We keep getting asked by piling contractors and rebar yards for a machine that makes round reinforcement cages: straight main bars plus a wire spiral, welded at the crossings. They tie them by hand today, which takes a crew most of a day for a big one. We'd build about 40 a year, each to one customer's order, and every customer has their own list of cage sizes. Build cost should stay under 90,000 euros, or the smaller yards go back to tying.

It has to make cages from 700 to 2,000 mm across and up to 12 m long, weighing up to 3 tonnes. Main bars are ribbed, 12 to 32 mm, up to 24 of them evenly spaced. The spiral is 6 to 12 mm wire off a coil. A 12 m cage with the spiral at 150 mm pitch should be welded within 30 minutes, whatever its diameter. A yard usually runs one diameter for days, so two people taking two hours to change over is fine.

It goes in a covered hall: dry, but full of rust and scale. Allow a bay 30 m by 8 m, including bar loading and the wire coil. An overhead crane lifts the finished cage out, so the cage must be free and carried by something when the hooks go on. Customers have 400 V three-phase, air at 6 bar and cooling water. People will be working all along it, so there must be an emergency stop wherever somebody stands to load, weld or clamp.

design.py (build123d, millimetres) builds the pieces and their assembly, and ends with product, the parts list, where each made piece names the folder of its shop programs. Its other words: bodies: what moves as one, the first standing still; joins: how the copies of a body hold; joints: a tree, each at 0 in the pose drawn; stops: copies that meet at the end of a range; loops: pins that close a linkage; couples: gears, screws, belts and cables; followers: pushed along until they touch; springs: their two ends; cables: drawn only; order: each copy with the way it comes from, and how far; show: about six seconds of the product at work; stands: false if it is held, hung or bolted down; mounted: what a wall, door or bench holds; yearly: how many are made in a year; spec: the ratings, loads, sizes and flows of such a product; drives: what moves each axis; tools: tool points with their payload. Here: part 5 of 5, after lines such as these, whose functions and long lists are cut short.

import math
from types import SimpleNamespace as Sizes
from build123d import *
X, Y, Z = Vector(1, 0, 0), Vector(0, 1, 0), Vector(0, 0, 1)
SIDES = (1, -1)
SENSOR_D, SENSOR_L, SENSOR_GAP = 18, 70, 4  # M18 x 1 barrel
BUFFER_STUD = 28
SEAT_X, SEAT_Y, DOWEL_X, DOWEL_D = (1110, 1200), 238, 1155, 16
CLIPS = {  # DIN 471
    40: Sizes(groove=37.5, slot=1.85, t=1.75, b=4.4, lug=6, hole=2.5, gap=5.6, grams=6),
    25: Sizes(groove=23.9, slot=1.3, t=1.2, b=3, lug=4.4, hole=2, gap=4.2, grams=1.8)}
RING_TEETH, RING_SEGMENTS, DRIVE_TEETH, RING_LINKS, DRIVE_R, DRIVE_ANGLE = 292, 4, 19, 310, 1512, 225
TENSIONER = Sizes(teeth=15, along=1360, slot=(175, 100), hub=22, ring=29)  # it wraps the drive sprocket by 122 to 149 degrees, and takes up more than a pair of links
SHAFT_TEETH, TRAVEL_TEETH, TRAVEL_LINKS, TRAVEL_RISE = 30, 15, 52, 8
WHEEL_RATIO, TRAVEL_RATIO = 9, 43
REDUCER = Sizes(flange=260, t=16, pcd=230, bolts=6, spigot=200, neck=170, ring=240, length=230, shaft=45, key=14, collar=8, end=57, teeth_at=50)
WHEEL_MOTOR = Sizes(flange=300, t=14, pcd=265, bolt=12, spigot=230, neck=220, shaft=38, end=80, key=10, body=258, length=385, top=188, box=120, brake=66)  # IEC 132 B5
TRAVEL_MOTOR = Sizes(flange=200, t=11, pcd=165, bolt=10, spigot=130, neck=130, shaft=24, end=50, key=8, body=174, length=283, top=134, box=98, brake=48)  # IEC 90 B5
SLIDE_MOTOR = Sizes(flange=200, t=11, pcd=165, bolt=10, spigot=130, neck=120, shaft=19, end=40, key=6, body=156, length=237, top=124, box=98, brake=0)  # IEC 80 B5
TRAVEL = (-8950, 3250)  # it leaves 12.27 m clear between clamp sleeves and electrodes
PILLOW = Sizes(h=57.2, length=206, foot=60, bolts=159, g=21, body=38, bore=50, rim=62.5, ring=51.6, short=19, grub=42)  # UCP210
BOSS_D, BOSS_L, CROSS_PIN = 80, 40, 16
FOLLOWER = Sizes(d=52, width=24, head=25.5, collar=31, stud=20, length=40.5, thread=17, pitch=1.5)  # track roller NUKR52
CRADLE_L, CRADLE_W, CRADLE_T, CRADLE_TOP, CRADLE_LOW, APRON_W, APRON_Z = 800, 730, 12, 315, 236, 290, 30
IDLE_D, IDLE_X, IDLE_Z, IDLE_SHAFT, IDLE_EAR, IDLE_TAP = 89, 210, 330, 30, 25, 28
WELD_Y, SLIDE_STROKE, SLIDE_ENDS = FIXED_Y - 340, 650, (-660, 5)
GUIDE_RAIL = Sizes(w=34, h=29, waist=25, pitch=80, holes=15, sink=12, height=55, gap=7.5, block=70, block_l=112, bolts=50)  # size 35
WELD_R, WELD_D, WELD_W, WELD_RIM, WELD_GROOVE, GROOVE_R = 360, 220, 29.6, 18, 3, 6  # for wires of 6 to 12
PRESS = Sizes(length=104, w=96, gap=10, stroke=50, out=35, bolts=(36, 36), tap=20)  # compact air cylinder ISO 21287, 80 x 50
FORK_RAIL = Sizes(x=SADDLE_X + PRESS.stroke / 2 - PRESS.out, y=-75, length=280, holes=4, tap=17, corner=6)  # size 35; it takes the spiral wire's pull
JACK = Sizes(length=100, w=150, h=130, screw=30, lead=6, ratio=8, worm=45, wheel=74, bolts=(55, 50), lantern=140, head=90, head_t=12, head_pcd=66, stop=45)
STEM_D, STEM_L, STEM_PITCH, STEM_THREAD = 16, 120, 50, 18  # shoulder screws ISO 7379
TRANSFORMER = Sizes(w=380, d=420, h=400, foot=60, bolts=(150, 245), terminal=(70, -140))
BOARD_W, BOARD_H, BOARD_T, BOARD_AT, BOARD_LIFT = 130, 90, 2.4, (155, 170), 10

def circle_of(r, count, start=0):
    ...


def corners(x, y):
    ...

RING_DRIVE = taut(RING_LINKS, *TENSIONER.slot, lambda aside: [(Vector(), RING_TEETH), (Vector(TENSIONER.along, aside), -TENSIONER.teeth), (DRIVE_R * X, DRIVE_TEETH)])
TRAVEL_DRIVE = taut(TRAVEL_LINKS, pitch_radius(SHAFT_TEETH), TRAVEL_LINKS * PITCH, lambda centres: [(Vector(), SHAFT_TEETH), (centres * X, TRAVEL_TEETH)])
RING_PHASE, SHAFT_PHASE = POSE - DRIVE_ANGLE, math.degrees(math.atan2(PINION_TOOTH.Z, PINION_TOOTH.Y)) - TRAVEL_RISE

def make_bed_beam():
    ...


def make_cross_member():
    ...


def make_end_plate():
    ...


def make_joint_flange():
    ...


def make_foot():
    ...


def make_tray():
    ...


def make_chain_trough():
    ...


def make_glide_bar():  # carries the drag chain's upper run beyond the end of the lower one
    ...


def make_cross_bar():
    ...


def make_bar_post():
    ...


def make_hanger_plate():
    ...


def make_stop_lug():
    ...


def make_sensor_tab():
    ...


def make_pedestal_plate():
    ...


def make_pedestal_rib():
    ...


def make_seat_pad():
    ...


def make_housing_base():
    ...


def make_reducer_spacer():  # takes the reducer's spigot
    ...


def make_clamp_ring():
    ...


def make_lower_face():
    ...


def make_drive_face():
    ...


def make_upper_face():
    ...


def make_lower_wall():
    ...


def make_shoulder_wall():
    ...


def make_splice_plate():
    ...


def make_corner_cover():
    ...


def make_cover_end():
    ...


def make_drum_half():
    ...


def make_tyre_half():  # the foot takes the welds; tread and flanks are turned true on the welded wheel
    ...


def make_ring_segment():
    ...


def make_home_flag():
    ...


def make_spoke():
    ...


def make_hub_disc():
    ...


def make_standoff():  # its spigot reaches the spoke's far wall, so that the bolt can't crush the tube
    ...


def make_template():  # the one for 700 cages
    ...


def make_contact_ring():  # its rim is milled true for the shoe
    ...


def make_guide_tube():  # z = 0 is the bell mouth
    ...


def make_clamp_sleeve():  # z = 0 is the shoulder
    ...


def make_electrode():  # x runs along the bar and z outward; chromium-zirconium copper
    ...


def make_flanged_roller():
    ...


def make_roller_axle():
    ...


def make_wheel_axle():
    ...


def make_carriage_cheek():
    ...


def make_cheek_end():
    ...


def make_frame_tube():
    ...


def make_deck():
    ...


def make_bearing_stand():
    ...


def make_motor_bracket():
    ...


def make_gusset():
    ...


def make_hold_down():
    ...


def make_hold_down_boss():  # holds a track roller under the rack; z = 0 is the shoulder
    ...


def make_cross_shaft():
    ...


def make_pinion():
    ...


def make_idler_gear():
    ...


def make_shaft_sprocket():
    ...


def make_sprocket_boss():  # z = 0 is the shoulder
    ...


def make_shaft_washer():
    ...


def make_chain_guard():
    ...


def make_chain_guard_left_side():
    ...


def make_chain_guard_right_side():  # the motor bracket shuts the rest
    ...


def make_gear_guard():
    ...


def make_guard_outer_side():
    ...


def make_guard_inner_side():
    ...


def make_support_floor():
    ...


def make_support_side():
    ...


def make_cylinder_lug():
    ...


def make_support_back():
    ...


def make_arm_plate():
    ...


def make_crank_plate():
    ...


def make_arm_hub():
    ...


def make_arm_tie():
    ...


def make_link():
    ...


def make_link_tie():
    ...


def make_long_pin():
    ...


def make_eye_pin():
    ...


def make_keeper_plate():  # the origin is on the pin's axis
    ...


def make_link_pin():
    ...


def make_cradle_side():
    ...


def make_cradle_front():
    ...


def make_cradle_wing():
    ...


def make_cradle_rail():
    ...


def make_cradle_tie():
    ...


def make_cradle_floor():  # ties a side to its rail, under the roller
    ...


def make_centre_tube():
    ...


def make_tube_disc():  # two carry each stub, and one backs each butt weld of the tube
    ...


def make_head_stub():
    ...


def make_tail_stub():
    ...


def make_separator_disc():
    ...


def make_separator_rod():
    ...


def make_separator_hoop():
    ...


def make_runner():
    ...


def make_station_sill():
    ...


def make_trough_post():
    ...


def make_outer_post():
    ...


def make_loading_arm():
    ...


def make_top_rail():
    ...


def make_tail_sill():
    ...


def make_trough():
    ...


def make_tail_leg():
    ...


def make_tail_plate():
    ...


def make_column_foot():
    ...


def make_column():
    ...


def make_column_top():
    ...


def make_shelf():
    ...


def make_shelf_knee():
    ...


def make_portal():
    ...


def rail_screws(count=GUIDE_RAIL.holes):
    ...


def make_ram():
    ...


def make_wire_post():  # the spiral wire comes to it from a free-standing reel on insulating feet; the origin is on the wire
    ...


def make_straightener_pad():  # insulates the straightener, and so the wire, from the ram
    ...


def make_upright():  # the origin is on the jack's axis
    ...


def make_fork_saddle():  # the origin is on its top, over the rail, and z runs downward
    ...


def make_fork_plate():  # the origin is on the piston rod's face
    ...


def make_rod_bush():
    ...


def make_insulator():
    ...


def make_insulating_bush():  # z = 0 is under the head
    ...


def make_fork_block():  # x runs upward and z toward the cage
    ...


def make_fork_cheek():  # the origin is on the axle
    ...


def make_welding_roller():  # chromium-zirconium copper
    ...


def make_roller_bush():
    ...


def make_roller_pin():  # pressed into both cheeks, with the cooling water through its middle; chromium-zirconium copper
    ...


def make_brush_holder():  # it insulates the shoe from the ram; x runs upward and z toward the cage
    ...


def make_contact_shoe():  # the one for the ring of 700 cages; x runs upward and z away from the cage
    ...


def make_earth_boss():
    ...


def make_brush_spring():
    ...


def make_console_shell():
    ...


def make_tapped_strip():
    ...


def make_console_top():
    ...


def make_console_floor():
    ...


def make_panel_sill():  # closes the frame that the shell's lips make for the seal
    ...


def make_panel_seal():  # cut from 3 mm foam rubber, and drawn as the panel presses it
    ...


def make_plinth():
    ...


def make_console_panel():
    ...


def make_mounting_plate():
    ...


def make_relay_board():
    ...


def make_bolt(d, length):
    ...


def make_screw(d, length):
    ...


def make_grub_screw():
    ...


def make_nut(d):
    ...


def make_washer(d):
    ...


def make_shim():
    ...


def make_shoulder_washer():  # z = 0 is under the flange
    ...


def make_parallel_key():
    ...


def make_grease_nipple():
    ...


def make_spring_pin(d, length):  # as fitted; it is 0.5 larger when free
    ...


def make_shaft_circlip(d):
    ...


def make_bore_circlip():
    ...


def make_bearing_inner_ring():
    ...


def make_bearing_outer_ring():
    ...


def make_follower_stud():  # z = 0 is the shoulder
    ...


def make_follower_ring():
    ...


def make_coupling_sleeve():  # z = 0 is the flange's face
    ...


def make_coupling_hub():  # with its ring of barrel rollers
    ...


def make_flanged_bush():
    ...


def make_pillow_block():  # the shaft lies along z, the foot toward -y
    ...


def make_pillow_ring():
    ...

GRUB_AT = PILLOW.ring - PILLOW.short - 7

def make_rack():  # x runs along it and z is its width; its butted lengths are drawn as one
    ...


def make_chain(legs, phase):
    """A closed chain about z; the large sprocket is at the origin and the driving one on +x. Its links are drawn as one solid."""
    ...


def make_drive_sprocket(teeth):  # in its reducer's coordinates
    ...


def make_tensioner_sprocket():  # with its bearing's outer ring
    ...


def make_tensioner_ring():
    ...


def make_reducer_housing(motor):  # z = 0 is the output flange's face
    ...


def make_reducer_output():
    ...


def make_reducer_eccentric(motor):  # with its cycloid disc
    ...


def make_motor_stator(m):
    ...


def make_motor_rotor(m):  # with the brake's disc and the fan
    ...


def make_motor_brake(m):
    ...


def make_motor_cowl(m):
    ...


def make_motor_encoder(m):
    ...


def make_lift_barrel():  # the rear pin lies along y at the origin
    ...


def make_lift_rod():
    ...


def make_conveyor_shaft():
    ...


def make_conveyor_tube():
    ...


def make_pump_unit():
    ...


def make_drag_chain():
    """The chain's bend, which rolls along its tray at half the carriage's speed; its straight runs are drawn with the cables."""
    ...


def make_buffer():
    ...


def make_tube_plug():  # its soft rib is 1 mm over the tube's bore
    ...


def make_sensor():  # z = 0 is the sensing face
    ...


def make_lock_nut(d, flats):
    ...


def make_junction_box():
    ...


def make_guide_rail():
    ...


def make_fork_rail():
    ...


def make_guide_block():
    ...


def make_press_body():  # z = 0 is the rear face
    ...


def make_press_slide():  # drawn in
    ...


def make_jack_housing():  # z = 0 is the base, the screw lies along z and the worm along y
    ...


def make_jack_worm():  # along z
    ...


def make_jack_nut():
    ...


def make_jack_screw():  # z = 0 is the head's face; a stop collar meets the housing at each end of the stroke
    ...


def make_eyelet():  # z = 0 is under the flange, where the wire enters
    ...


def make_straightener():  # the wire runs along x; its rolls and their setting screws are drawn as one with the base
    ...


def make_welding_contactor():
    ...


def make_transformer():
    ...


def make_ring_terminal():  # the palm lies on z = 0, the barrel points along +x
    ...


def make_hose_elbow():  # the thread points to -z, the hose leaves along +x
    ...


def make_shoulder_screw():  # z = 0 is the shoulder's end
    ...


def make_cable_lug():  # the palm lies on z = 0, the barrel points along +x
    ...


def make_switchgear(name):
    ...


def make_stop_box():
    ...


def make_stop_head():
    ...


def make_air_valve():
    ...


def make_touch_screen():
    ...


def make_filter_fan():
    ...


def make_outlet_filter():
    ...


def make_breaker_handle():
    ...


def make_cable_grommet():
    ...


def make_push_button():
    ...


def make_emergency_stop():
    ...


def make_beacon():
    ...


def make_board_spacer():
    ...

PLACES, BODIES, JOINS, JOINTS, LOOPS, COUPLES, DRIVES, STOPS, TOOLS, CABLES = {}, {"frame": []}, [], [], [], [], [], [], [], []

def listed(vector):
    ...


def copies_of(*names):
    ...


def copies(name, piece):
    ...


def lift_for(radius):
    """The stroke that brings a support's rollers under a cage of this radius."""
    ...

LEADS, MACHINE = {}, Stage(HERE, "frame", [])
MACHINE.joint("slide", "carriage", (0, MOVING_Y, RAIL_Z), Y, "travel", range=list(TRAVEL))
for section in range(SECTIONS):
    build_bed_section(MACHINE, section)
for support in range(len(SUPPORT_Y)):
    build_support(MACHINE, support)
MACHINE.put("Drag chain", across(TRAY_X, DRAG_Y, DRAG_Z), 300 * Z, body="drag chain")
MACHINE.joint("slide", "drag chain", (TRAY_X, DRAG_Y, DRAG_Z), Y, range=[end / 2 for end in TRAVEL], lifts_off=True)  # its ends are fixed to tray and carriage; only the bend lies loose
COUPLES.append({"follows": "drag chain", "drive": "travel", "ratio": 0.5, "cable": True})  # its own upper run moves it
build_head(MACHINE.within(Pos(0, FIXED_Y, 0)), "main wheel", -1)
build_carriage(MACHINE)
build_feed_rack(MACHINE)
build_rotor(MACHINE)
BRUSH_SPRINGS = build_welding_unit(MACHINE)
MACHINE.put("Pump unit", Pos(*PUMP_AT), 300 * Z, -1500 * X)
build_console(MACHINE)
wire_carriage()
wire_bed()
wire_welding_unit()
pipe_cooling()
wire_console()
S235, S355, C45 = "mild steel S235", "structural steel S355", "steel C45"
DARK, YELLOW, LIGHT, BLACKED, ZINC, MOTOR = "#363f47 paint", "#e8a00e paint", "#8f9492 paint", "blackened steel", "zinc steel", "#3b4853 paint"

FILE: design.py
MADE = [
    (S235, DARK, "Bed beam, Cross member, End plate, Joint flange, Foot, Tray, Chain trough, Glide bar, Bar post, Cross bar, Hanger plate, Sensor tab, Pedestal plate, Pedestal rib, Seat pad"),
    (S235, DARK, "Housing base, Drive face, Lower face, Lower wall, Splice plate, Upper face, Shoulder wall, Corner cover, Cover end"),
    (S235, DARK, "Carriage cheek, Frame tube, Cheek end, Deck, Bearing stand, Motor bracket, Gusset, Gear guard, Guard outer side, Guard inner side, Chain guard, Chain guard left side, Chain guard right side, Reducer spacer"),
    (S355, DARK, "Stop lug, Hold-down, Hold-down boss"),
    (S355, YELLOW, "Spoke, Head stub, Tail stub, Support side, Arm hub, Crank plate, Arm plate, Cradle side"),
    (S235, DARK, "Runner, Station sill, Tail sill, Trough post, Trough, Outer post, Loading arm, Top rail, Tail leg, Tail plate"),
    (S235, DARK, "Column foot, Column, Column top, Portal, Shelf, Shelf knee, Ram, Upright, Wire post, Fork saddle, Fork plate"),
    (S235, YELLOW, "Drum half, Home flag, Hub disc, Template, Guide tube, Clamp sleeve, Centre tube, Separator disc, Separator rod, Separator hoop, Tube disc"),
    (S235, YELLOW, "Support floor, Support back, Cylinder lug, Link tie, Link, Arm tie, Cradle front, Cradle tie, Cradle rail, Cradle floor, Cradle wing"),
    (S355, "steel", "Tyre half, Ring segment"),
    (S355, BLACKED, "Sprocket boss, Shaft sprocket"),
    (S235, ZINC, "Stand-off, Shaft washer, Keeper plate, Clamp ring"),
    (S235, "steel", "Earth boss"),
    (C45, BLACKED, "Flanged roller, Wheel axle, Idler gear, Pinion, Link pin, Rod bush"),
    ("alloy steel 42CrMo4+QT", BLACKED, "Roller axle, Long pin, Eye pin"),  # bar bought quenched and tempered
    (C45, "steel", "Cross shaft"),
    ("copper", "copper", "Contact ring, Electrode, Fork block, Fork cheek, Welding roller, Roller pin"),
    ("phosphor bronze", "bronze", "Roller bush, Contact shoe"),
    ("phenolic laminate", "brown plastic", "Insulator, Insulating bush, Brush holder, Straightener pad"),
    ("spring steel", "steel", "Brush spring"),
    ("steel DC01", LIGHT, "Console shell, Console floor, Console top, Console panel, Mounting plate"),
    (S235, LIGHT, "Plinth, Tapped strip, Panel sill"),
    ("rubber EPDM", "black rubber", "Panel seal"),
    ("FR4", "green plastic", "Relay board")]
STANDARDS = {"Bolt": "ISO4017", "Screw": "ISO4762", "Nut": "ISO4032", "Washer": "ISO7089", "Set screw": "ISO4026"}
PITCHES = {3: 0.5, 6: 1, 8: 1.25, 10: 1.5, 12: 1.75, 16: 2, SENSOR_D: 1, FOLLOWER.stud: FOLLOWER.pitch, 22: 1.5}


def tapped(d, depth, way, *starts, male=False):
    return [{"male": male, "d": d, "pitch": PITCHES[d], "from": listed(Vector(p)), "to": listed(Vector(p) + way * depth)} for p in starts]


def unit(bought, finish, kg, threads=(), material="steel"):
    return {"bought": bought, "finish": finish, "material": material, "grams": round(1000 * kg, 1), **({"threads": threads} if threads else {})}


def parts_of(bought, finish, kind, **parts):
    """The parts of one bought unit, each with its mass in kg and perhaps its threads and material."""
    return {f"{kind} {part.replace('_', ' ')}": unit(bought, finish, *(data if isinstance(data, tuple) else (data,))) for part, data in parts.items()}


def reducer_parts(kind, ratio, m):
    flange = tapped(m.bolt, 16, Z, *[(x, y, -REDUCER.length) for x, y in circle_of(m.pcd / 2, 4, 45)])
    return parts_of(f"flange cycloidal reducer size 4, {ratio}:1", MOTOR, f"{kind} reducer", housing=(32, flange), output=(8, tapped(12, 28, -Z, REDUCER.end * Z)), eccentric=7)


PANEL_THREAD, SENSOR_THREAD = tapped(22, 20, -Z, (0, 0, 0), male=True), tapped(SENSOR_D, SENSOR_L - 11, -Z, -Z, male=True)
BLOCK_THREADS = tapped(8, 12, -Z, *[(*p, GUIDE_RAIL.height) for p in corners(GUIDE_RAIL.bolts / 2, GUIDE_RAIL.bolts / 2)])
PIECES = {name: {"folder": name.lower().replace(" ", "_").replace("-", "_"), "material": material, "finish": finish} for material, finish, names in MADE for name in names.split(", ")}
PIECES["Limit flag"] = {**PIECES["Home flag"], "finish": DARK}
PIECES |= {name: {"bought": f"{STANDARDS[kind]} {size}"} for name in PLACES for kind, _, size in [name.rpartition(" ")] if kind in STANDARDS}
PIECES |= {f"Circlip {d}": unit(f"shaft circlip DIN 471 {d} x {c.t}, groove {c.groove} x {c.slot}", BLACKED, c.grams / 1000, material="spring steel") for d, c in CLIPS.items()}
PIECES |= {
    "Dowel": unit("coiled spring pin ISO 8748 16x30", BLACKED, 0.03, material="spring steel"),
    "Cross pin": unit("coiled spring pin ISO 8748 16x80", BLACKED, 0.08, material="spring steel"),
    "Lock washer": unit("wedge lock washer pair M12", ZINC, 0.003),
    "Bore circlip": unit("bore circlip DIN 472 80 x 2.5, groove 83.5 x 2.65", BLACKED, 0.024, material="spring steel"),
    "Shim ring": unit("shim ring 25 x 35 x 1, steel, DIN 988", "steel", 0.004),
    "Parallel key": unit("parallel key DIN 6885 A 25 x 14 x 125", "steel", 0.33),
    "Grease nipple": unit("cone-head lubricating nipple M6, straight", ZINC, 0.003, tapped(6, 5.5, -Z, (0, 0, 0), male=True)),
    "Shoulder washer": unit("insulating shoulder washer for M8, 12 x 10, flange 20", "white plastic", 0.002, material="PA6-GF30"),
    "Eyelet": unit("flanged alumina wire guide eyelet 16 x 26 x 20", "white ceramic", 0.03, material="ceramic"),
    "Wire straightener": unit("five-roll straightener for wire of 6 to 12, with two setting screws", BLACKED, 10),
    "Flanged bush": unit("flanged composite bush 40 x 44 x 26, flange 53", "bronze", 0.06),
    "Rack": unit("gear rack module 6, 40x50, C45, in 2 m lengths", BLACKED, 188),
    "Wheel chain": unit(f"roller chain ISO 606 16B-1, {RING_LINKS} links", BLACKED, 21),
    "Travel chain": unit(f"roller chain ISO 606 16B-1, {TRAVEL_LINKS} links", BLACKED, 3.6),
    "Wheel sprocket": unit(f"hub sprocket 16B-1, {DRIVE_TEETH} teeth, bore 45 with keyway", BLACKED, 2.9),
    "Travel sprocket": unit(f"hub sprocket 16B-1, {TRAVEL_TEETH} teeth, bore 45 with keyway", BLACKED, 1.9),
    "Buffer": unit("rubber buffer 50x50, stud M10", "black rubber", 0.15, tapped(10, BUFFER_STUD, -Z, (0, 0, 0), male=True), "rubber"),
    "Drag chain": unit("gliding drag chain 35x160, R110", "black plastic", 14, material="PA6-GF30"),
    "Tube plug": unit("ribbed rubber plug for tube 50x3", "black rubber", 0.02, material="rubber EPDM"),
    "Filter fan": unit("filter fan 120 mm, 24 V 10 W, 160 m3/h, IP54", "light grey plastic", 0.6, material="PC-ABS V0"),
    "Outlet filter": unit("outlet filter for a 120 mm filter fan, IP54", "light grey plastic", 0.2, material="PC-ABS V0"),
    "Cable grommet": unit("split multi-cable grommet with foam seal and cord grips", "black plastic", 0.3, material="PA6"),
    "Terminal strip": unit("terminal strip, 24 poles of 4 mm2, with earth bar", "light grey plastic", 0.3, material="PA6"),
    "Pump unit": unit("hydraulic power pack 400 V 3 kW, 250 bar, two 24 V 4/3 valves", MOTOR, 130),
    "Transformer": unit("water-cooled welding transformer 400 V 150 kVA with thyristor switch, flow switch and thermal cut-out", MOTOR, 290,
                        tapped(12, 25, -Z, *[(s * TRANSFORMER.terminal[0], TRANSFORMER.terminal[1], TRANSFORMER.h + 30) for s in SIDES])),
    "Shoulder screw": unit("shoulder screw ISO 7379 16x120, M12", BLACKED, 0.24, tapped(12, STEM_THREAD, -Z, (0, 0, 0), male=True)),
    "Hose elbow": unit("swivel push-in elbow M10 for 10 mm hose, with thread seal", "brass", 0.03, tapped(10, 10, -Z, (0, 0, 0), male=True), "brass"),
    "Ring terminal": unit("ring terminal 16 mm2, M8", "copper", 0.008, material="copper"),
    "Breaker handle": unit("lockable breaker handle with flexible shaft", "red plastic", 0.5, material="PA6-GF30"),
    "Drive breaker": unit("circuit breaker 400 V 40 A, 3 poles", "light grey plastic", 0.35, material="PA6-GF30"),
    "Wheel breaker": unit("circuit breaker 400 V 25 A, 3 poles", "light grey plastic", 0.35, material="PA6-GF30"),
    "Small breaker": unit("circuit breaker 400 V 10 A, 3 poles", "light grey plastic", 0.35, material="PA6-GF30"),
    "Fuse block": unit("fuse terminals 24 V: 12 A, 4 A and two of 2 A", "light grey plastic", 0.08, material="PA6"),
    "Small contactor": unit("contactor 400 V 18 A, 24 V DC 20 A, with mirror contact, coil 24 V", "light grey plastic", 0.45, material="PA6-GF30"),
    "Welding contactor": unit("enclosed contactor 400 V 250 A, with mirror contact, electronic coil 24 V", "#8f9492 paint", 9),
    "Pump breaker": unit("motor protection breaker 400 V 5.5 to 8 A", "light grey plastic", 0.3, material="PA6-GF30"),
    "Control breaker": unit("circuit breaker 400 V 6 A, 3 poles", "light grey plastic", 0.35, material="PA6-GF30"),
    "Cable lug": unit("end terminal M12 with water port, for water-cooled welding cable 200 mm2", "copper", 0.3, material="copper"),
    "Junction box": unit("terminal box IP65, 200x150x270", "#4a5a55 paint", 4),
    "Proximity switch": unit("inductive proximity switch M18, range 8 mm, 24 V", "nickel", 0.07, SENSOR_THREAD, "brass"),
    "Crossing sensor": unit("photoelectric sensor M18, 24 V", "nickel", 0.07, SENSOR_THREAD, "brass"),
    "Sensor nut": unit("lock nut M18x1", "nickel", 0.008, tapped(SENSOR_D, 4, Z, (0, 0, 0)), "brass"),
    "Panel nut": unit("panel nut M22x1.5", "black plastic", 0.002, tapped(22, 4, Z, (0, 0, 0)), "PA6"),
    "Board spacer": unit("hexagon stand-off M3x10, male and female", "nickel", 0.002, tapped(3, 6, -Z, (0, 0, 0), male=True) + tapped(3, 7, -Z, BOARD_LIFT * Z), "brass"),
    "Air valve": unit("5/2 solenoid valve 24 V 3 W with pressure regulator", "aluminium", 0.4, material="aluminium"),
    "Stop box": unit("emergency stop station, 2 NC, 24 V", "yellow plastic", 0.15, material="PC"),
    "Stop box head": unit("emergency stop station, 2 NC, 24 V", "red plastic", 0.04, material="PC"),
    "Touch screen": unit("touch screen 10 inch, 24 V 8 W", "#b9c0c8 plastic", 1.1, material="ABS"),
    "Start button": unit("push button 22 mm, 1 NO, 24 V", "green plastic", 0.04, PANEL_THREAD, "PA6"),
    "Stop button": unit("push button 22 mm, 1 NC, 24 V", "black plastic", 0.04, PANEL_THREAD, "PA6"),
    "Reset button": unit("push button 22 mm, 1 NO, 24 V, blue", "blue plastic", 0.04, PANEL_THREAD, "PA6"),
    "Pilot lamp": unit("pilot lamp 22 mm, 24 V 0.5 W", "white plastic", 0.03, PANEL_THREAD, "PA6"),
    "Emergency stop": unit("emergency stop button 22 mm, 2 NC, 24 V", "red plastic", 0.07, PANEL_THREAD, "PA6"),
    "Beacon": unit("LED beacon 24 V 4 W", "#c8900c plastic", 0.5, PANEL_THREAD, "PC"),
    "Wheel inverter": unit("inverter 400 V 5.5 kW, 13 A, with its own heat sink and fan, encoder input and safe torque off", "dark grey plastic", 3.2, material="PC-ABS V0"),
    "Small inverter": unit("inverter 400 V 1.5 kW, 4 A, with its own heat sink and fan, encoder input and safe torque off", "dark grey plastic", 1.4, material="PC-ABS V0"),
    "Power supply": unit("power supply 400 V to 24 V, 20 A, fused", "aluminium", 1.5, material="aluminium"),
    "Safety relay": unit("two-channel safety relay 24 V, with monitored reset and contact expansion", "yellow plastic", 0.5, material="PA6"),
    "Controller": unit("PLC 24 V, 24 inputs, 16 outputs, field bus", "light grey plastic", 0.6, material="PC-ABS V0"),
    "Main breaker": unit("moulded-case circuit breaker 400 V 400 A, 3 poles", "light grey plastic", 5.5, material="PA6-GF30"),
    "Contactor": unit("contactor 400 V 40 A, coil 24 V", "light grey plastic", 0.6, material="PA6-GF30"),
    "Guide rail": unit("profile rail guide size 35, with two blocks", "steel", 7.3),
    "Guide block": unit("profile rail guide size 35, with two blocks", "steel", 1.5, BLOCK_THREADS),
    **parts_of("profile rail guide size 35, tapped from below, with two blocks", "steel", "Fork", rail_block=(1.5, BLOCK_THREADS),
               rail=(1.8, tapped(8, FORK_RAIL.tap, Z, *[(x, 0) for x in rail_screws(FORK_RAIL.holes)]))),
    **parts_of("double-row ball bearing 3208-2RS", "steel", "Bearing", inner_ring=0.25, outer_ring=0.35),
    **parts_of("pillow block bearing UCP210", MOTOR, "Pillow", block=1.9, ring=(0.8, tapped(8, 6.2, -Y, (0, PILLOW.rim / 2, GRUB_AT)))),
    **parts_of("heavy conveyor roller 89x790, tapped shaft 30", YELLOW, "Conveyor", shaft=(4.5, [t for s in SIDES for t in tapped(16, IDLE_TAP, -s * Z, s * CRADLE_L / 2 * Z)]), tube=7),
    **parts_of("track roller NUKR52, stud M20x1.5", "steel", "Track roller", stud=(0.22, tapped(FOLLOWER.stud, FOLLOWER.thread, Z, -FOLLOWER.length * Z, male=True)), ring=0.24),
    **parts_of(f"idler sprocket 16B-1, {TENSIONER.teeth} teeth, on a sealed ball bearing of bore 20", BLACKED, "Tensioner", sprocket=1.1, ring=0.1),
    **parts_of("barrel coupling, flange 380, 8 x M16 on 340, bore 90 with keyway", YELLOW, "Coupling", sleeve=22, hub=16),
    **parts_of("hydraulic cylinder 100/56x150, 250 bar, with pilot check valves and position transducer", YELLOW, "Lift", barrel=16, rod=10),
    **parts_of("compact air cylinder ISO 21287, 80x50", "aluminium", "Press", body=(1.4, tapped(10, PRESS.tap, Z, *corners(*PRESS.bolts))),
               slide=(0.6, tapped(12, PRESS.tap, -Z, (0, 0, PRESS.length + PRESS.gap)))),
    **parts_of("screw jack: worm gearbox 8:1 in ball bearings, with self-locking lead screw Tr30x6 and stop collars", MOTOR, "Jack", worm=0.5, nut=(1.2, (), "bronze"), screw=5,
               housing=(8, tapped(10, 14, Z, *corners(*JACK.bolts)) + tapped(10, 16, -Y, *[(JACK.worm + x, JACK.lantern, JACK.length / 2 + z) for x, z in circle_of(SLIDE_MOTOR.pcd / 2, 4, 45)]), "cast iron")),
    **parts_of("brake motor IEC 132 B5, 400 V 5.5 kW, 4 poles, with 72 N m brake and encoder", MOTOR, "Wheel motor", stator=42, rotor=18, brake=9, cowl=2, encoder=0.4),
    **parts_of("brake motor IEC 90 B5, 400 V 1.5 kW, 4 poles, with encoder", MOTOR, "Travel motor", stator=13, rotor=5, brake=3, cowl=0.8, encoder=0.4),
    **parts_of("motor IEC 80 B5, 400 V 0.75 kW, 4 poles, with absolute encoder", MOTOR, "Slide motor", stator=9, rotor=3, cowl=0.6, encoder=0.4),
    **reducer_parts("Wheel", WHEEL_RATIO, WHEEL_MOTOR),
    **reducer_parts("Travel", TRAVEL_RATIO, TRAVEL_MOTOR)}

if __name__ == "__main__":
    assembly = Compound(children=[
        *copies("Bed beam", make_bed_beam()),  # Bed beam
        *copies("Cross member", make_cross_member()),  # Cross member
        *copies("End plate", make_end_plate()),  # End plate
        *copies("Joint flange", make_joint_flange()),  # Joint flange
        *copies("Foot", make_foot()),  # Foot
        *copies("Tray", make_tray()),  # Tray
        *copies("Chain trough", make_chain_trough()),  # Chain trough
        *copies("Glide bar", make_glide_bar()),  # Glide bar
        *copies("Bar post", make_bar_post()),  # Bar post
        *copies("Cross bar", make_cross_bar()),  # Cross bar
        *copies("Hanger plate", make_hanger_plate()),  # Hanger plate
        *copies("Stop lug", make_stop_lug()),  # Stop lug
        *copies("Sensor tab", make_sensor_tab()),  # Sensor tab
        *copies("Proximity switch", make_sensor()),  # Proximity switch
        *copies("Sensor nut", make_lock_nut(SENSOR_D, 24)),  # Sensor nut
        *copies("Bolt M16x45", make_bolt(16, 45)),  # Bolt M16x45
        *copies("Nut M16", make_nut(16)),  # Nut M16
        *copies("Earth boss", make_earth_boss()),  # Earth boss
        *copies("Ring terminal", make_ring_terminal()),  # Ring terminal
        *copies("Bolt M8x16", make_bolt(8, 16)),  # Bolt M8x16
        *copies("Pedestal plate", make_pedestal_plate()),  # Pedestal plate
        *copies("Pedestal rib", make_pedestal_rib()),  # Pedestal rib
        *copies("Seat pad", make_seat_pad()),  # Seat pad
        *copies("Rack", make_rack()),  # Rack
        *copies("Bolt M12x50", make_bolt(12, 50)),  # Bolt M12x50
        *copies("Buffer", make_buffer()),  # Buffer
        *copies("Support floor", make_support_floor()),  # Support floor
        *copies("Support back", make_support_back()),  # Support back
        *copies("Cylinder lug", make_cylinder_lug()),  # Cylinder lug
        *copies("Support side", make_support_side()),  # Support side
        *copies("Link tie", make_link_tie()),  # Link tie
        *copies("Link", make_link()),  # Link
        *copies("Link pin", make_link_pin()),  # Link pin
        *copies("Circlip 25", make_shaft_circlip(25)),  # Circlip 25
        *copies("Arm hub", make_arm_hub()),  # Arm hub
        *copies("Crank plate", make_crank_plate()),  # Crank plate
        *copies("Arm plate", make_arm_plate()),  # Arm plate
        *copies("Arm tie", make_arm_tie()),  # Arm tie
        *copies("Flanged bush", make_flanged_bush()),  # Flanged bush
        *copies("Lift barrel", make_lift_barrel()),  # Lift barrel
        *copies("Lift rod", make_lift_rod()),  # Lift rod
        *copies("Eye pin", make_eye_pin()),  # Eye pin
        *copies("Keeper plate", make_keeper_plate()),  # Keeper plate
        *copies("Bolt M10x20", make_bolt(10, 20)),  # Bolt M10x20
        *copies("Long pin", make_long_pin()),  # Long pin
        *copies("Cradle front", make_cradle_front()),  # Cradle front
        *copies("Cradle side", make_cradle_side()),  # Cradle side
        *copies("Cradle rail", make_cradle_rail()),  # Cradle rail
        *copies("Cradle tie", make_cradle_tie()),  # Cradle tie
        *copies("Cradle floor", make_cradle_floor()),  # Cradle floor
        *copies("Cradle wing", make_cradle_wing()),  # Cradle wing
        *copies("Conveyor shaft", make_conveyor_shaft()),  # Conveyor shaft
        *copies("Conveyor tube", make_conveyor_tube()),  # Conveyor tube
        *copies("Bolt M12x30", make_bolt(12, 30)),  # Bolt M12x30
        *copies("Drag chain", make_drag_chain()),  # Drag chain
        *copies("Housing base", make_housing_base()),  # Housing base
        *copies("Drive face", make_drive_face()),  # Drive face
        *copies("Lower face", make_lower_face()),  # Lower face
        *copies("Lower wall", make_lower_wall()),  # Lower wall
        *copies("Splice plate", make_splice_plate()),  # Splice plate
        *copies("Dowel", make_spring_pin(DOWEL_D, 30)),  # Dowel
        *copies("Bolt M20x35", make_bolt(20, 35)),  # Bolt M20x35
        *copies("Wheel reducer housing", make_reducer_housing(WHEEL_MOTOR)),  # Wheel reducer housing
        *copies("Wheel reducer output", make_reducer_output()),  # Wheel reducer output
        *copies("Wheel reducer eccentric", make_reducer_eccentric(WHEEL_MOTOR)),  # Wheel reducer eccentric
        *copies("Wheel sprocket", make_drive_sprocket(DRIVE_TEETH)),  # Wheel sprocket
        *copies("Shaft washer", make_shaft_washer()),  # Shaft washer
        *copies("Lock washer", make_washer(12)),  # Lock washer
        *copies("Reducer spacer", make_reducer_spacer()),  # Reducer spacer
        *copies("Clamp ring", make_clamp_ring()),  # Clamp ring
        *copies("Bolt M10x45", make_bolt(10, 45)),  # Bolt M10x45
        *copies("Wheel motor stator", make_motor_stator(WHEEL_MOTOR)),  # Wheel motor stator
        *copies("Wheel motor rotor", make_motor_rotor(WHEEL_MOTOR)),  # Wheel motor rotor
        *copies("Wheel motor brake", make_motor_brake(WHEEL_MOTOR)),  # Wheel motor brake
        *copies("Wheel motor cowl", make_motor_cowl(WHEEL_MOTOR)),  # Wheel motor cowl
        *copies("Wheel motor encoder", make_motor_encoder(WHEEL_MOTOR)),  # Wheel motor encoder
        *copies("Roller axle", make_roller_axle()),  # Roller axle
        *copies("Shim ring", make_shim()),  # Shim ring
        *copies("Flanged roller", make_flanged_roller()),  # Flanged roller
        *copies("Bearing outer ring", make_bearing_outer_ring()),  # Bearing outer ring
        *copies("Bearing inner ring", make_bearing_inner_ring()),  # Bearing inner ring
        *copies("Bore circlip", make_bore_circlip()),  # Bore circlip
        *copies("Circlip 40", make_shaft_circlip(40)),  # Circlip 40
        *copies("Drum half", make_drum_half()),  # Drum half
        *copies("Tyre half", make_tyre_half()),  # Tyre half
        *copies("Ring segment", make_ring_segment()),  # Ring segment
        *copies("Home flag", make_home_flag()),  # Home flag
        *copies("Hub disc", make_hub_disc()),  # Hub disc
        *copies("Spoke", make_spoke()),  # Spoke
        *copies("Wheel chain", make_chain(RING_DRIVE, RING_PHASE)),  # Wheel chain
        *copies("Tensioner sprocket", make_tensioner_sprocket()),  # Tensioner sprocket
        *copies("Tensioner ring", make_tensioner_ring()),  # Tensioner ring
        *copies("Bolt M20x80", make_bolt(20, 80)),  # Bolt M20x80
        *copies("Washer M20", make_washer(20)),  # Washer M20
        *copies("Nut M20", make_nut(20)),  # Nut M20
        *copies("Upper face", make_upper_face()),  # Upper face
        *copies("Shoulder wall", make_shoulder_wall()),  # Shoulder wall
        *copies("Bolt M10x25", make_bolt(10, 25)),  # Bolt M10x25
        *copies("Corner cover", make_corner_cover()),  # Corner cover
        *copies("Cover end", make_cover_end()),  # Cover end
        *copies("Screw M6x10", make_screw(6, 10)),  # Screw M6x10
        *copies("Template", make_template()),  # Template
        *copies("Guide tube", make_guide_tube()),  # Guide tube
        *copies("Contact ring", make_contact_ring()),  # Contact ring
        *copies("Electrode", make_electrode()),  # Electrode
        *copies("Screw M12x45", make_screw(12, 45)),  # Screw M12x45
        *copies("Stand-off", make_standoff()),  # Stand-off
        *copies("Bolt M12x140", make_bolt(12, 140)),  # Bolt M12x140
        *copies("Carriage cheek", make_carriage_cheek()),  # Carriage cheek
        *copies("Frame tube", make_frame_tube()),  # Frame tube
        *copies("Cheek end", make_cheek_end()),  # Cheek end
        *copies("Deck", make_deck()),  # Deck
        *copies("Bearing stand", make_bearing_stand()),  # Bearing stand
        *copies("Motor bracket", make_motor_bracket()),  # Motor bracket
        *copies("Gusset", make_gusset()),  # Gusset
        *copies("Wheel axle", make_wheel_axle()),  # Wheel axle
        *copies("Bolt M20x40", make_bolt(20, 40)),  # Bolt M20x40
        *copies("Idler gear", make_idler_gear()),  # Idler gear
        *copies("Cross shaft", make_cross_shaft()),  # Cross shaft
        *copies("Sprocket boss", make_sprocket_boss()),  # Sprocket boss
        *copies("Shaft sprocket", make_shaft_sprocket()),  # Shaft sprocket
        *copies("Pillow block", make_pillow_block()),  # Pillow block
        *copies("Pillow ring", make_pillow_ring()),  # Pillow ring
        *copies("Pinion", make_pinion()),  # Pinion
        *copies("Cross pin", make_spring_pin(CROSS_PIN, BOSS_D)),  # Cross pin
        *copies("Washer M16", make_washer(16)),  # Washer M16
        *copies("Bolt M16x40", make_bolt(16, 40)),  # Bolt M16x40
        *copies("Set screw M8x8", make_grub_screw()),  # Set screw M8x8
        *copies("Travel reducer housing", make_reducer_housing(TRAVEL_MOTOR)),  # Travel reducer housing
        *copies("Travel reducer output", make_reducer_output()),  # Travel reducer output
        *copies("Travel reducer eccentric", make_reducer_eccentric(TRAVEL_MOTOR)),  # Travel reducer eccentric
        *copies("Travel sprocket", make_drive_sprocket(TRAVEL_TEETH)),  # Travel sprocket
        *copies("Travel motor stator", make_motor_stator(TRAVEL_MOTOR)),  # Travel motor stator
        *copies("Travel motor rotor", make_motor_rotor(TRAVEL_MOTOR)),  # Travel motor rotor
        *copies("Travel motor brake", make_motor_brake(TRAVEL_MOTOR)),  # Travel motor brake
        *copies("Travel motor cowl", make_motor_cowl(TRAVEL_MOTOR)),  # Travel motor cowl
        *copies("Travel motor encoder", make_motor_encoder(TRAVEL_MOTOR)),  # Travel motor encoder
        *copies("Travel chain", make_chain(TRAVEL_DRIVE, SHAFT_PHASE)),  # Travel chain
        *copies("Junction box", make_junction_box()),  # Junction box
        *copies("Screw M8x12", make_screw(8, 12)),  # Screw M8x12
        *copies("Hold-down", make_hold_down()),  # Hold-down
        *copies("Hold-down boss", make_hold_down_boss()),  # Hold-down boss
        *copies("Track roller stud", make_follower_stud()),  # Track roller stud
        *copies("Track roller ring", make_follower_ring()),  # Track roller ring
        *copies("Clamp sleeve", make_clamp_sleeve()),  # Clamp sleeve
        *copies("Gear guard", make_gear_guard()),  # Gear guard
        *copies("Guard outer side", make_guard_outer_side()),  # Guard outer side
        *copies("Guard inner side", make_guard_inner_side()),  # Guard inner side
        *copies("Chain guard", make_chain_guard()),  # Chain guard
        *copies("Chain guard right side", make_chain_guard_right_side()),  # Chain guard right side
        *copies("Chain guard left side", make_chain_guard_left_side()),  # Chain guard left side
        *copies("Runner", make_runner()),  # Runner
        *copies("Station sill", make_station_sill()),  # Station sill
        *copies("Tail sill", make_tail_sill()),  # Tail sill
        *copies("Trough post", make_trough_post()),  # Trough post
        *copies("Trough", make_trough()),  # Trough
        *copies("Outer post", make_outer_post()),  # Outer post
        *copies("Loading arm", make_loading_arm()),  # Loading arm
        *copies("Top rail", make_top_rail()),  # Top rail
        *copies("Tail leg", make_tail_leg()),  # Tail leg
        *copies("Tail plate", make_tail_plate()),  # Tail plate
        *copies("Tube plug", make_tube_plug()),  # Tube plug
        *copies("Centre tube", make_centre_tube()),  # Centre tube
        *copies("Separator disc", make_separator_disc()),  # Separator disc
        *copies("Separator rod", make_separator_rod()),  # Separator rod
        *copies("Separator hoop", make_separator_hoop()),  # Separator hoop

        *copies("Tube disc", make_tube_disc()),  # Tube disc
        *copies("Head stub", make_head_stub()),  # Head stub
        *copies("Parallel key", make_parallel_key()),  # Parallel key
        *copies("Coupling sleeve", make_coupling_sleeve()),  # Coupling sleeve
        *copies("Coupling hub", make_coupling_hub()),  # Coupling hub
        *copies("Bolt M16x35", make_bolt(16, 35)),  # Bolt M16x35
        *copies("Tail stub", make_tail_stub()),  # Tail stub
        *copies("Column foot", make_column_foot()),  # Column foot
        *copies("Column", make_column()),  # Column
        *copies("Column top", make_column_top()),  # Column top
        *copies("Portal", make_portal()),  # Portal
        *copies("Shelf", make_shelf()),  # Shelf
        *copies("Shelf knee", make_shelf_knee()),  # Shelf knee
        *copies("Transformer", make_transformer()),  # Transformer
        *copies("Bolt M16x25", make_bolt(16, 25)),  # Bolt M16x25
        *copies("Cable lug", make_cable_lug()),  # Cable lug
        *copies("Bolt M12x25", make_bolt(12, 25)),  # Bolt M12x25
        *copies("Stop box", make_stop_box()),  # Stop box
        *copies("Stop box head", make_stop_head()),  # Stop box head
        *copies("Screw M5x8", make_screw(5, 8)),  # Screw M5x8
        *copies("Air valve", make_air_valve()),  # Air valve
        *copies("Welding contactor", make_welding_contactor()),  # Welding contactor
        *copies("Ram", make_ram()),  # Ram
        *copies("Upright", make_upright()),  # Upright
        *copies("Wire post", make_wire_post()),  # Wire post
        *copies("Limit flag", make_home_flag()),  # Limit flag
        *copies("Eyelet", make_eyelet()),  # Eyelet
        *copies("Straightener pad", make_straightener_pad()),  # Straightener pad
        *copies("Wire straightener", make_straightener()),  # Wire straightener
        *copies("Shoulder washer", make_shoulder_washer()),  # Shoulder washer
        *copies("Guide rail", make_guide_rail()),  # Guide rail
        *copies("Screw M8x30", make_screw(8, 30)),  # Screw M8x30
        *copies("Guide block", make_guide_block()),  # Guide block
        *copies("Fork rail", make_fork_rail()),  # Fork rail
        *copies("Fork rail block", make_guide_block()),  # Fork rail block
        *copies("Screw M8x25", make_screw(8, 25)),  # Screw M8x25
        *copies("Fork saddle", make_fork_saddle()),  # Fork saddle
        *copies("Fork plate", make_fork_plate()),  # Fork plate
        *copies("Press body", make_press_body()),  # Press body
        *copies("Press slide", make_press_slide()),  # Press slide
        *copies("Screw M10x25", make_screw(10, 25)),  # Screw M10x25
        *copies("Rod bush", make_rod_bush()),  # Rod bush
        *copies("Insulator", make_insulator()),  # Insulator
        *copies("Fork block", make_fork_block()),  # Fork block
        *copies("Insulating bush", make_insulating_bush()),  # Insulating bush
        *copies("Washer M10", make_washer(10)),  # Washer M10
        *copies("Screw M10x70", make_screw(10, 70)),  # Screw M10x70
        *copies("Fork cheek", make_fork_cheek()),  # Fork cheek
        *copies("Bolt M10x65", make_bolt(10, 65)),  # Bolt M10x65
        *copies("Nut M10", make_nut(10)),  # Nut M10
        *copies("Welding roller", make_welding_roller()),  # Welding roller
        *copies("Roller pin", make_roller_pin()),  # Roller pin
        *copies("Roller bush", make_roller_bush()),  # Roller bush
        *copies("Grease nipple", make_grease_nipple()),  # Grease nipple
        *copies("Hose elbow", make_hose_elbow()),  # Hose elbow
        *copies("Brush holder", make_brush_holder()),  # Brush holder
        *copies("Brush spring", make_brush_spring()),  # Brush spring
        *copies("Contact shoe", make_contact_shoe()),  # Contact shoe
        *copies("Shoulder screw", make_shoulder_screw()),  # Shoulder screw
        *copies("Crossing sensor", make_sensor()),  # Crossing sensor
        *copies("Jack housing", make_jack_housing()),  # Jack housing
        *copies("Jack worm", make_jack_worm()),  # Jack worm
        *copies("Jack nut", make_jack_nut()),  # Jack nut
        *copies("Jack screw", make_jack_screw()),  # Jack screw
        *copies("Bolt M10x30", make_bolt(10, 30)),  # Bolt M10x30
        *copies("Slide motor stator", make_motor_stator(SLIDE_MOTOR)),  # Slide motor stator
        *copies("Slide motor rotor", make_motor_rotor(SLIDE_MOTOR)),  # Slide motor rotor
        *copies("Slide motor cowl", make_motor_cowl(SLIDE_MOTOR)),  # Slide motor cowl
        *copies("Slide motor encoder", make_motor_encoder(SLIDE_MOTOR)),  # Slide motor encoder
        *copies("Pump unit", make_pump_unit()),  # Pump unit
        *copies("Console shell", make_console_shell()),  # Console shell
        *copies("Tapped strip", make_tapped_strip()),  # Tapped strip
        *copies("Panel sill", make_panel_sill()),  # Panel sill
        *copies("Mounting plate", make_mounting_plate()),  # Mounting plate
        *copies("Console floor", make_console_floor()),  # Console floor
        *copies("Console top", make_console_top()),  # Console top
        *copies("Plinth", make_plinth()),  # Plinth
        *copies("Wheel inverter", make_switchgear("Wheel inverter")),  # Wheel inverter
        *copies("Power supply", make_switchgear("Power supply")),  # Power supply
        *copies("Safety relay", make_switchgear("Safety relay")),  # Safety relay
        *copies("Small inverter", make_switchgear("Small inverter")),  # Small inverter
        *copies("Controller", make_switchgear("Controller")),  # Controller
        *copies("Main breaker", make_switchgear("Main breaker")),  # Main breaker
        *copies("Contactor", make_switchgear("Contactor")),  # Contactor
        *copies("Terminal strip", make_switchgear("Terminal strip")),  # Terminal strip
        *copies("Drive breaker", make_switchgear("Drive breaker")),  # Drive breaker
        *copies("Wheel breaker", make_switchgear("Wheel breaker")),  # Wheel breaker
        *copies("Small breaker", make_switchgear("Small breaker")),  # Small breaker
        *copies("Fuse block", make_switchgear("Fuse block")),  # Fuse block
        *copies("Small contactor", make_switchgear("Small contactor")),  # Small contactor
        *copies("Pump breaker", make_switchgear("Pump breaker")),  # Pump breaker
        *copies("Control breaker", make_switchgear("Control breaker")),  # Control breaker
        *copies("Board spacer", make_board_spacer()),  # Board spacer
        *copies("Relay board", make_relay_board()),  # Relay board
        *copies("Screw M3x6", make_screw(3, 6)),  # Screw M3x6
        *copies("Filter fan", make_filter_fan()),  # Filter fan
        *copies("Outlet filter", make_outlet_filter()),  # Outlet filter
        *copies("Screw M4x12", make_screw(4, 12)),  # Screw M4x12
        *copies("Nut M4", make_nut(4)),  # Nut M4
        *copies("Breaker handle", make_breaker_handle()),  # Breaker handle
        *copies("Cable grommet", make_cable_grommet()),  # Cable grommet
        *copies("Beacon", make_beacon()),  # Beacon
        *copies("Panel nut", make_lock_nut(22, 28)),  # Panel nut
        *copies("Console panel", make_console_panel()),  # Console panel
        *copies("Panel seal", make_panel_seal()),  # Panel seal
        *copies("Touch screen", make_touch_screen()),  # Touch screen
        *copies("Start button", make_push_button()),  # Start button
        *copies("Stop button", make_push_button()),  # Stop button
        *copies("Reset button", make_push_button()),  # Reset button
        *copies("Pilot lamp", make_push_button()),  # Pilot lamp
        *copies("Emergency stop", make_emergency_stop()),  # Emergency stop
        *copies("Screw M5x12", make_screw(5, 12)),  # Screw M5x12
    ])

product = {
    "name": "Twin-wheel rebar cage welding machine",
    "yearly": 40,
    "pieces": PIECES,  # each cage size has its own templates, contact ring and contact shoe; only those for 700 are drawn, and no pay-off reel
    "bodies": BODIES,
    "joins": JOINS,  # bearings, bought bushes and spring pins are drawn at nominal size, without their makers' interference
    "joints": JOINTS,
    "stops": STOPS,
    "loops": LOOPS,
    "couples": COUPLES,  # wheels and rollers turn by rolling, and the left pinion drives its idler as the right one does; neither is listed
    "followers": [{"joint": "brush", "between": ["Contact shoe-1", "Contact ring-1"], "toward": 1}],
    "springs": BRUSH_SPRINGS,
    "drives": DRIVES,
    "tools": TOOLS,  # a cage of 3 t: the pulling wheel carries half of it at most; freed from the wheels, it puts up to 1770 kg on the first support
    # 3 x 400 V, 50 Hz, from the works through the 400 A breaker, which is worked by the handle on the console's side.
    #   A 40 A breaker and two contactors in series feed the pump motor (6.3 A, own breaker and contactor, 4 x 1.5 mm2) and four inverters: main wheel and pulling wheel
    #   (11 A each, 17 A peak, a 25 A breaker each, 4 x 4 mm2), travel and welding slide (3.5 and 1.9 A, behind one 10 A breaker, 4 x 1.5 mm2).
    #   Each encoder has a screened cable back to its inverter.
    #   The main breaker feeds the thyristor switch and transformer (375 A in pulses, 155 A rms, 2 x 70 mm2 and earth) through the welding contactor on the column.
    #   The controller fires it on the crossing sensor's edge, by way of a contact of the safety relay.
    # Earth: the works' wire lands on the terminal strip's bar, and from there on bosses on console, panel, bed, welding column and, by the terminal box, carriage.
    # Welding circuit, about 8 kA for 40 ms at under 12 V: transformer, fork block, cheeks, pin, bush, roller, wire crossing, electrode, contact ring, shoe, transformer.
    #   Fork, shoe, wire eyelets and straightener are all insulated from the ram, so it meets the frame at the wheel alone, and no ball bearing or earth wire carries it.
    #   Its two cables, the roller's pin and the shoe are water-cooled.
    # 24 V, 20 A, from the power supply behind its 6 A breaker, to the fuse block. 2 A: controller, screen, buttons, pump contactor, two home and four limit switches,
    #   crossing sensor and two lift transducers. 2 A: fan. 4 A: safety relay and the coils that it switches. 12 A: the relay board, through a contactor of its own.
    #   The board switches three brakes (2.3, 2.3 and 1 A), four oil valve coils and the air valve, all by way of the terminal strip, and the beacon.
    # Nine emergency stops (console, welding column, both heads, the fixed head's rear face, four posts of the feed rack) lie in series on the safety relay's two channels. It opens both drive contactors,
    #   the welding contactor, the firing line and the inverters' safe torque off, and takes the board's supply away, so the brakes fall in. It tells the controller so,
    #   and closes again only on the reset button, with all mirror contacts at rest; pump and drives then wait for the start button.
    # Nine chain-grade cables, bent at 7.8 diameters or more, run through the drag chain to the carriage's terminal box: power, encoder and brake of both motors,
    #   home switch, emergency stop and earth.
    "cables": CABLES,
    "order": MACHINE.steps,
    "show": [
        {"move": {"welding slide": -200, "roller pressure": -PRESS.out}, "seconds": 0.4},
        {"move": {"travel": TRAVEL[1]}, "seconds": 1},
        {"move": {"welding slide": 0, "roller pressure": 0}, "seconds": 0.6},
        {"move": {"travel": -2900, "main wheel": 540, "pulling wheel": 540}, "seconds": 2.2, "steady": True},
        {"move": {"travel": -5900, "main wheel": 810, "pulling wheel": 810, "lift 2": lift_for(WELD_R)}, "seconds": 1.2, "steady": True},
        {"move": {"travel": TRAVEL[0], "main wheel": 1080, "pulling wheel": 1080, "lift 1": lift_for(WELD_R)}, "seconds": 1.2, "steady": True},
        {"move": {"welding slide": -SLIDE_STROKE, "roller pressure": -PRESS.out}, "seconds": 0.6}],
    "stands": False,
    "mounted": copies_of("Foot", "Support floor", "Column foot", "Plinth", "Pump unit"),  # the floor anchors in their holes are the builder's, and not drawn
    "spec": {"grams": 9000000, "volts": 400, "ip": 20},
}
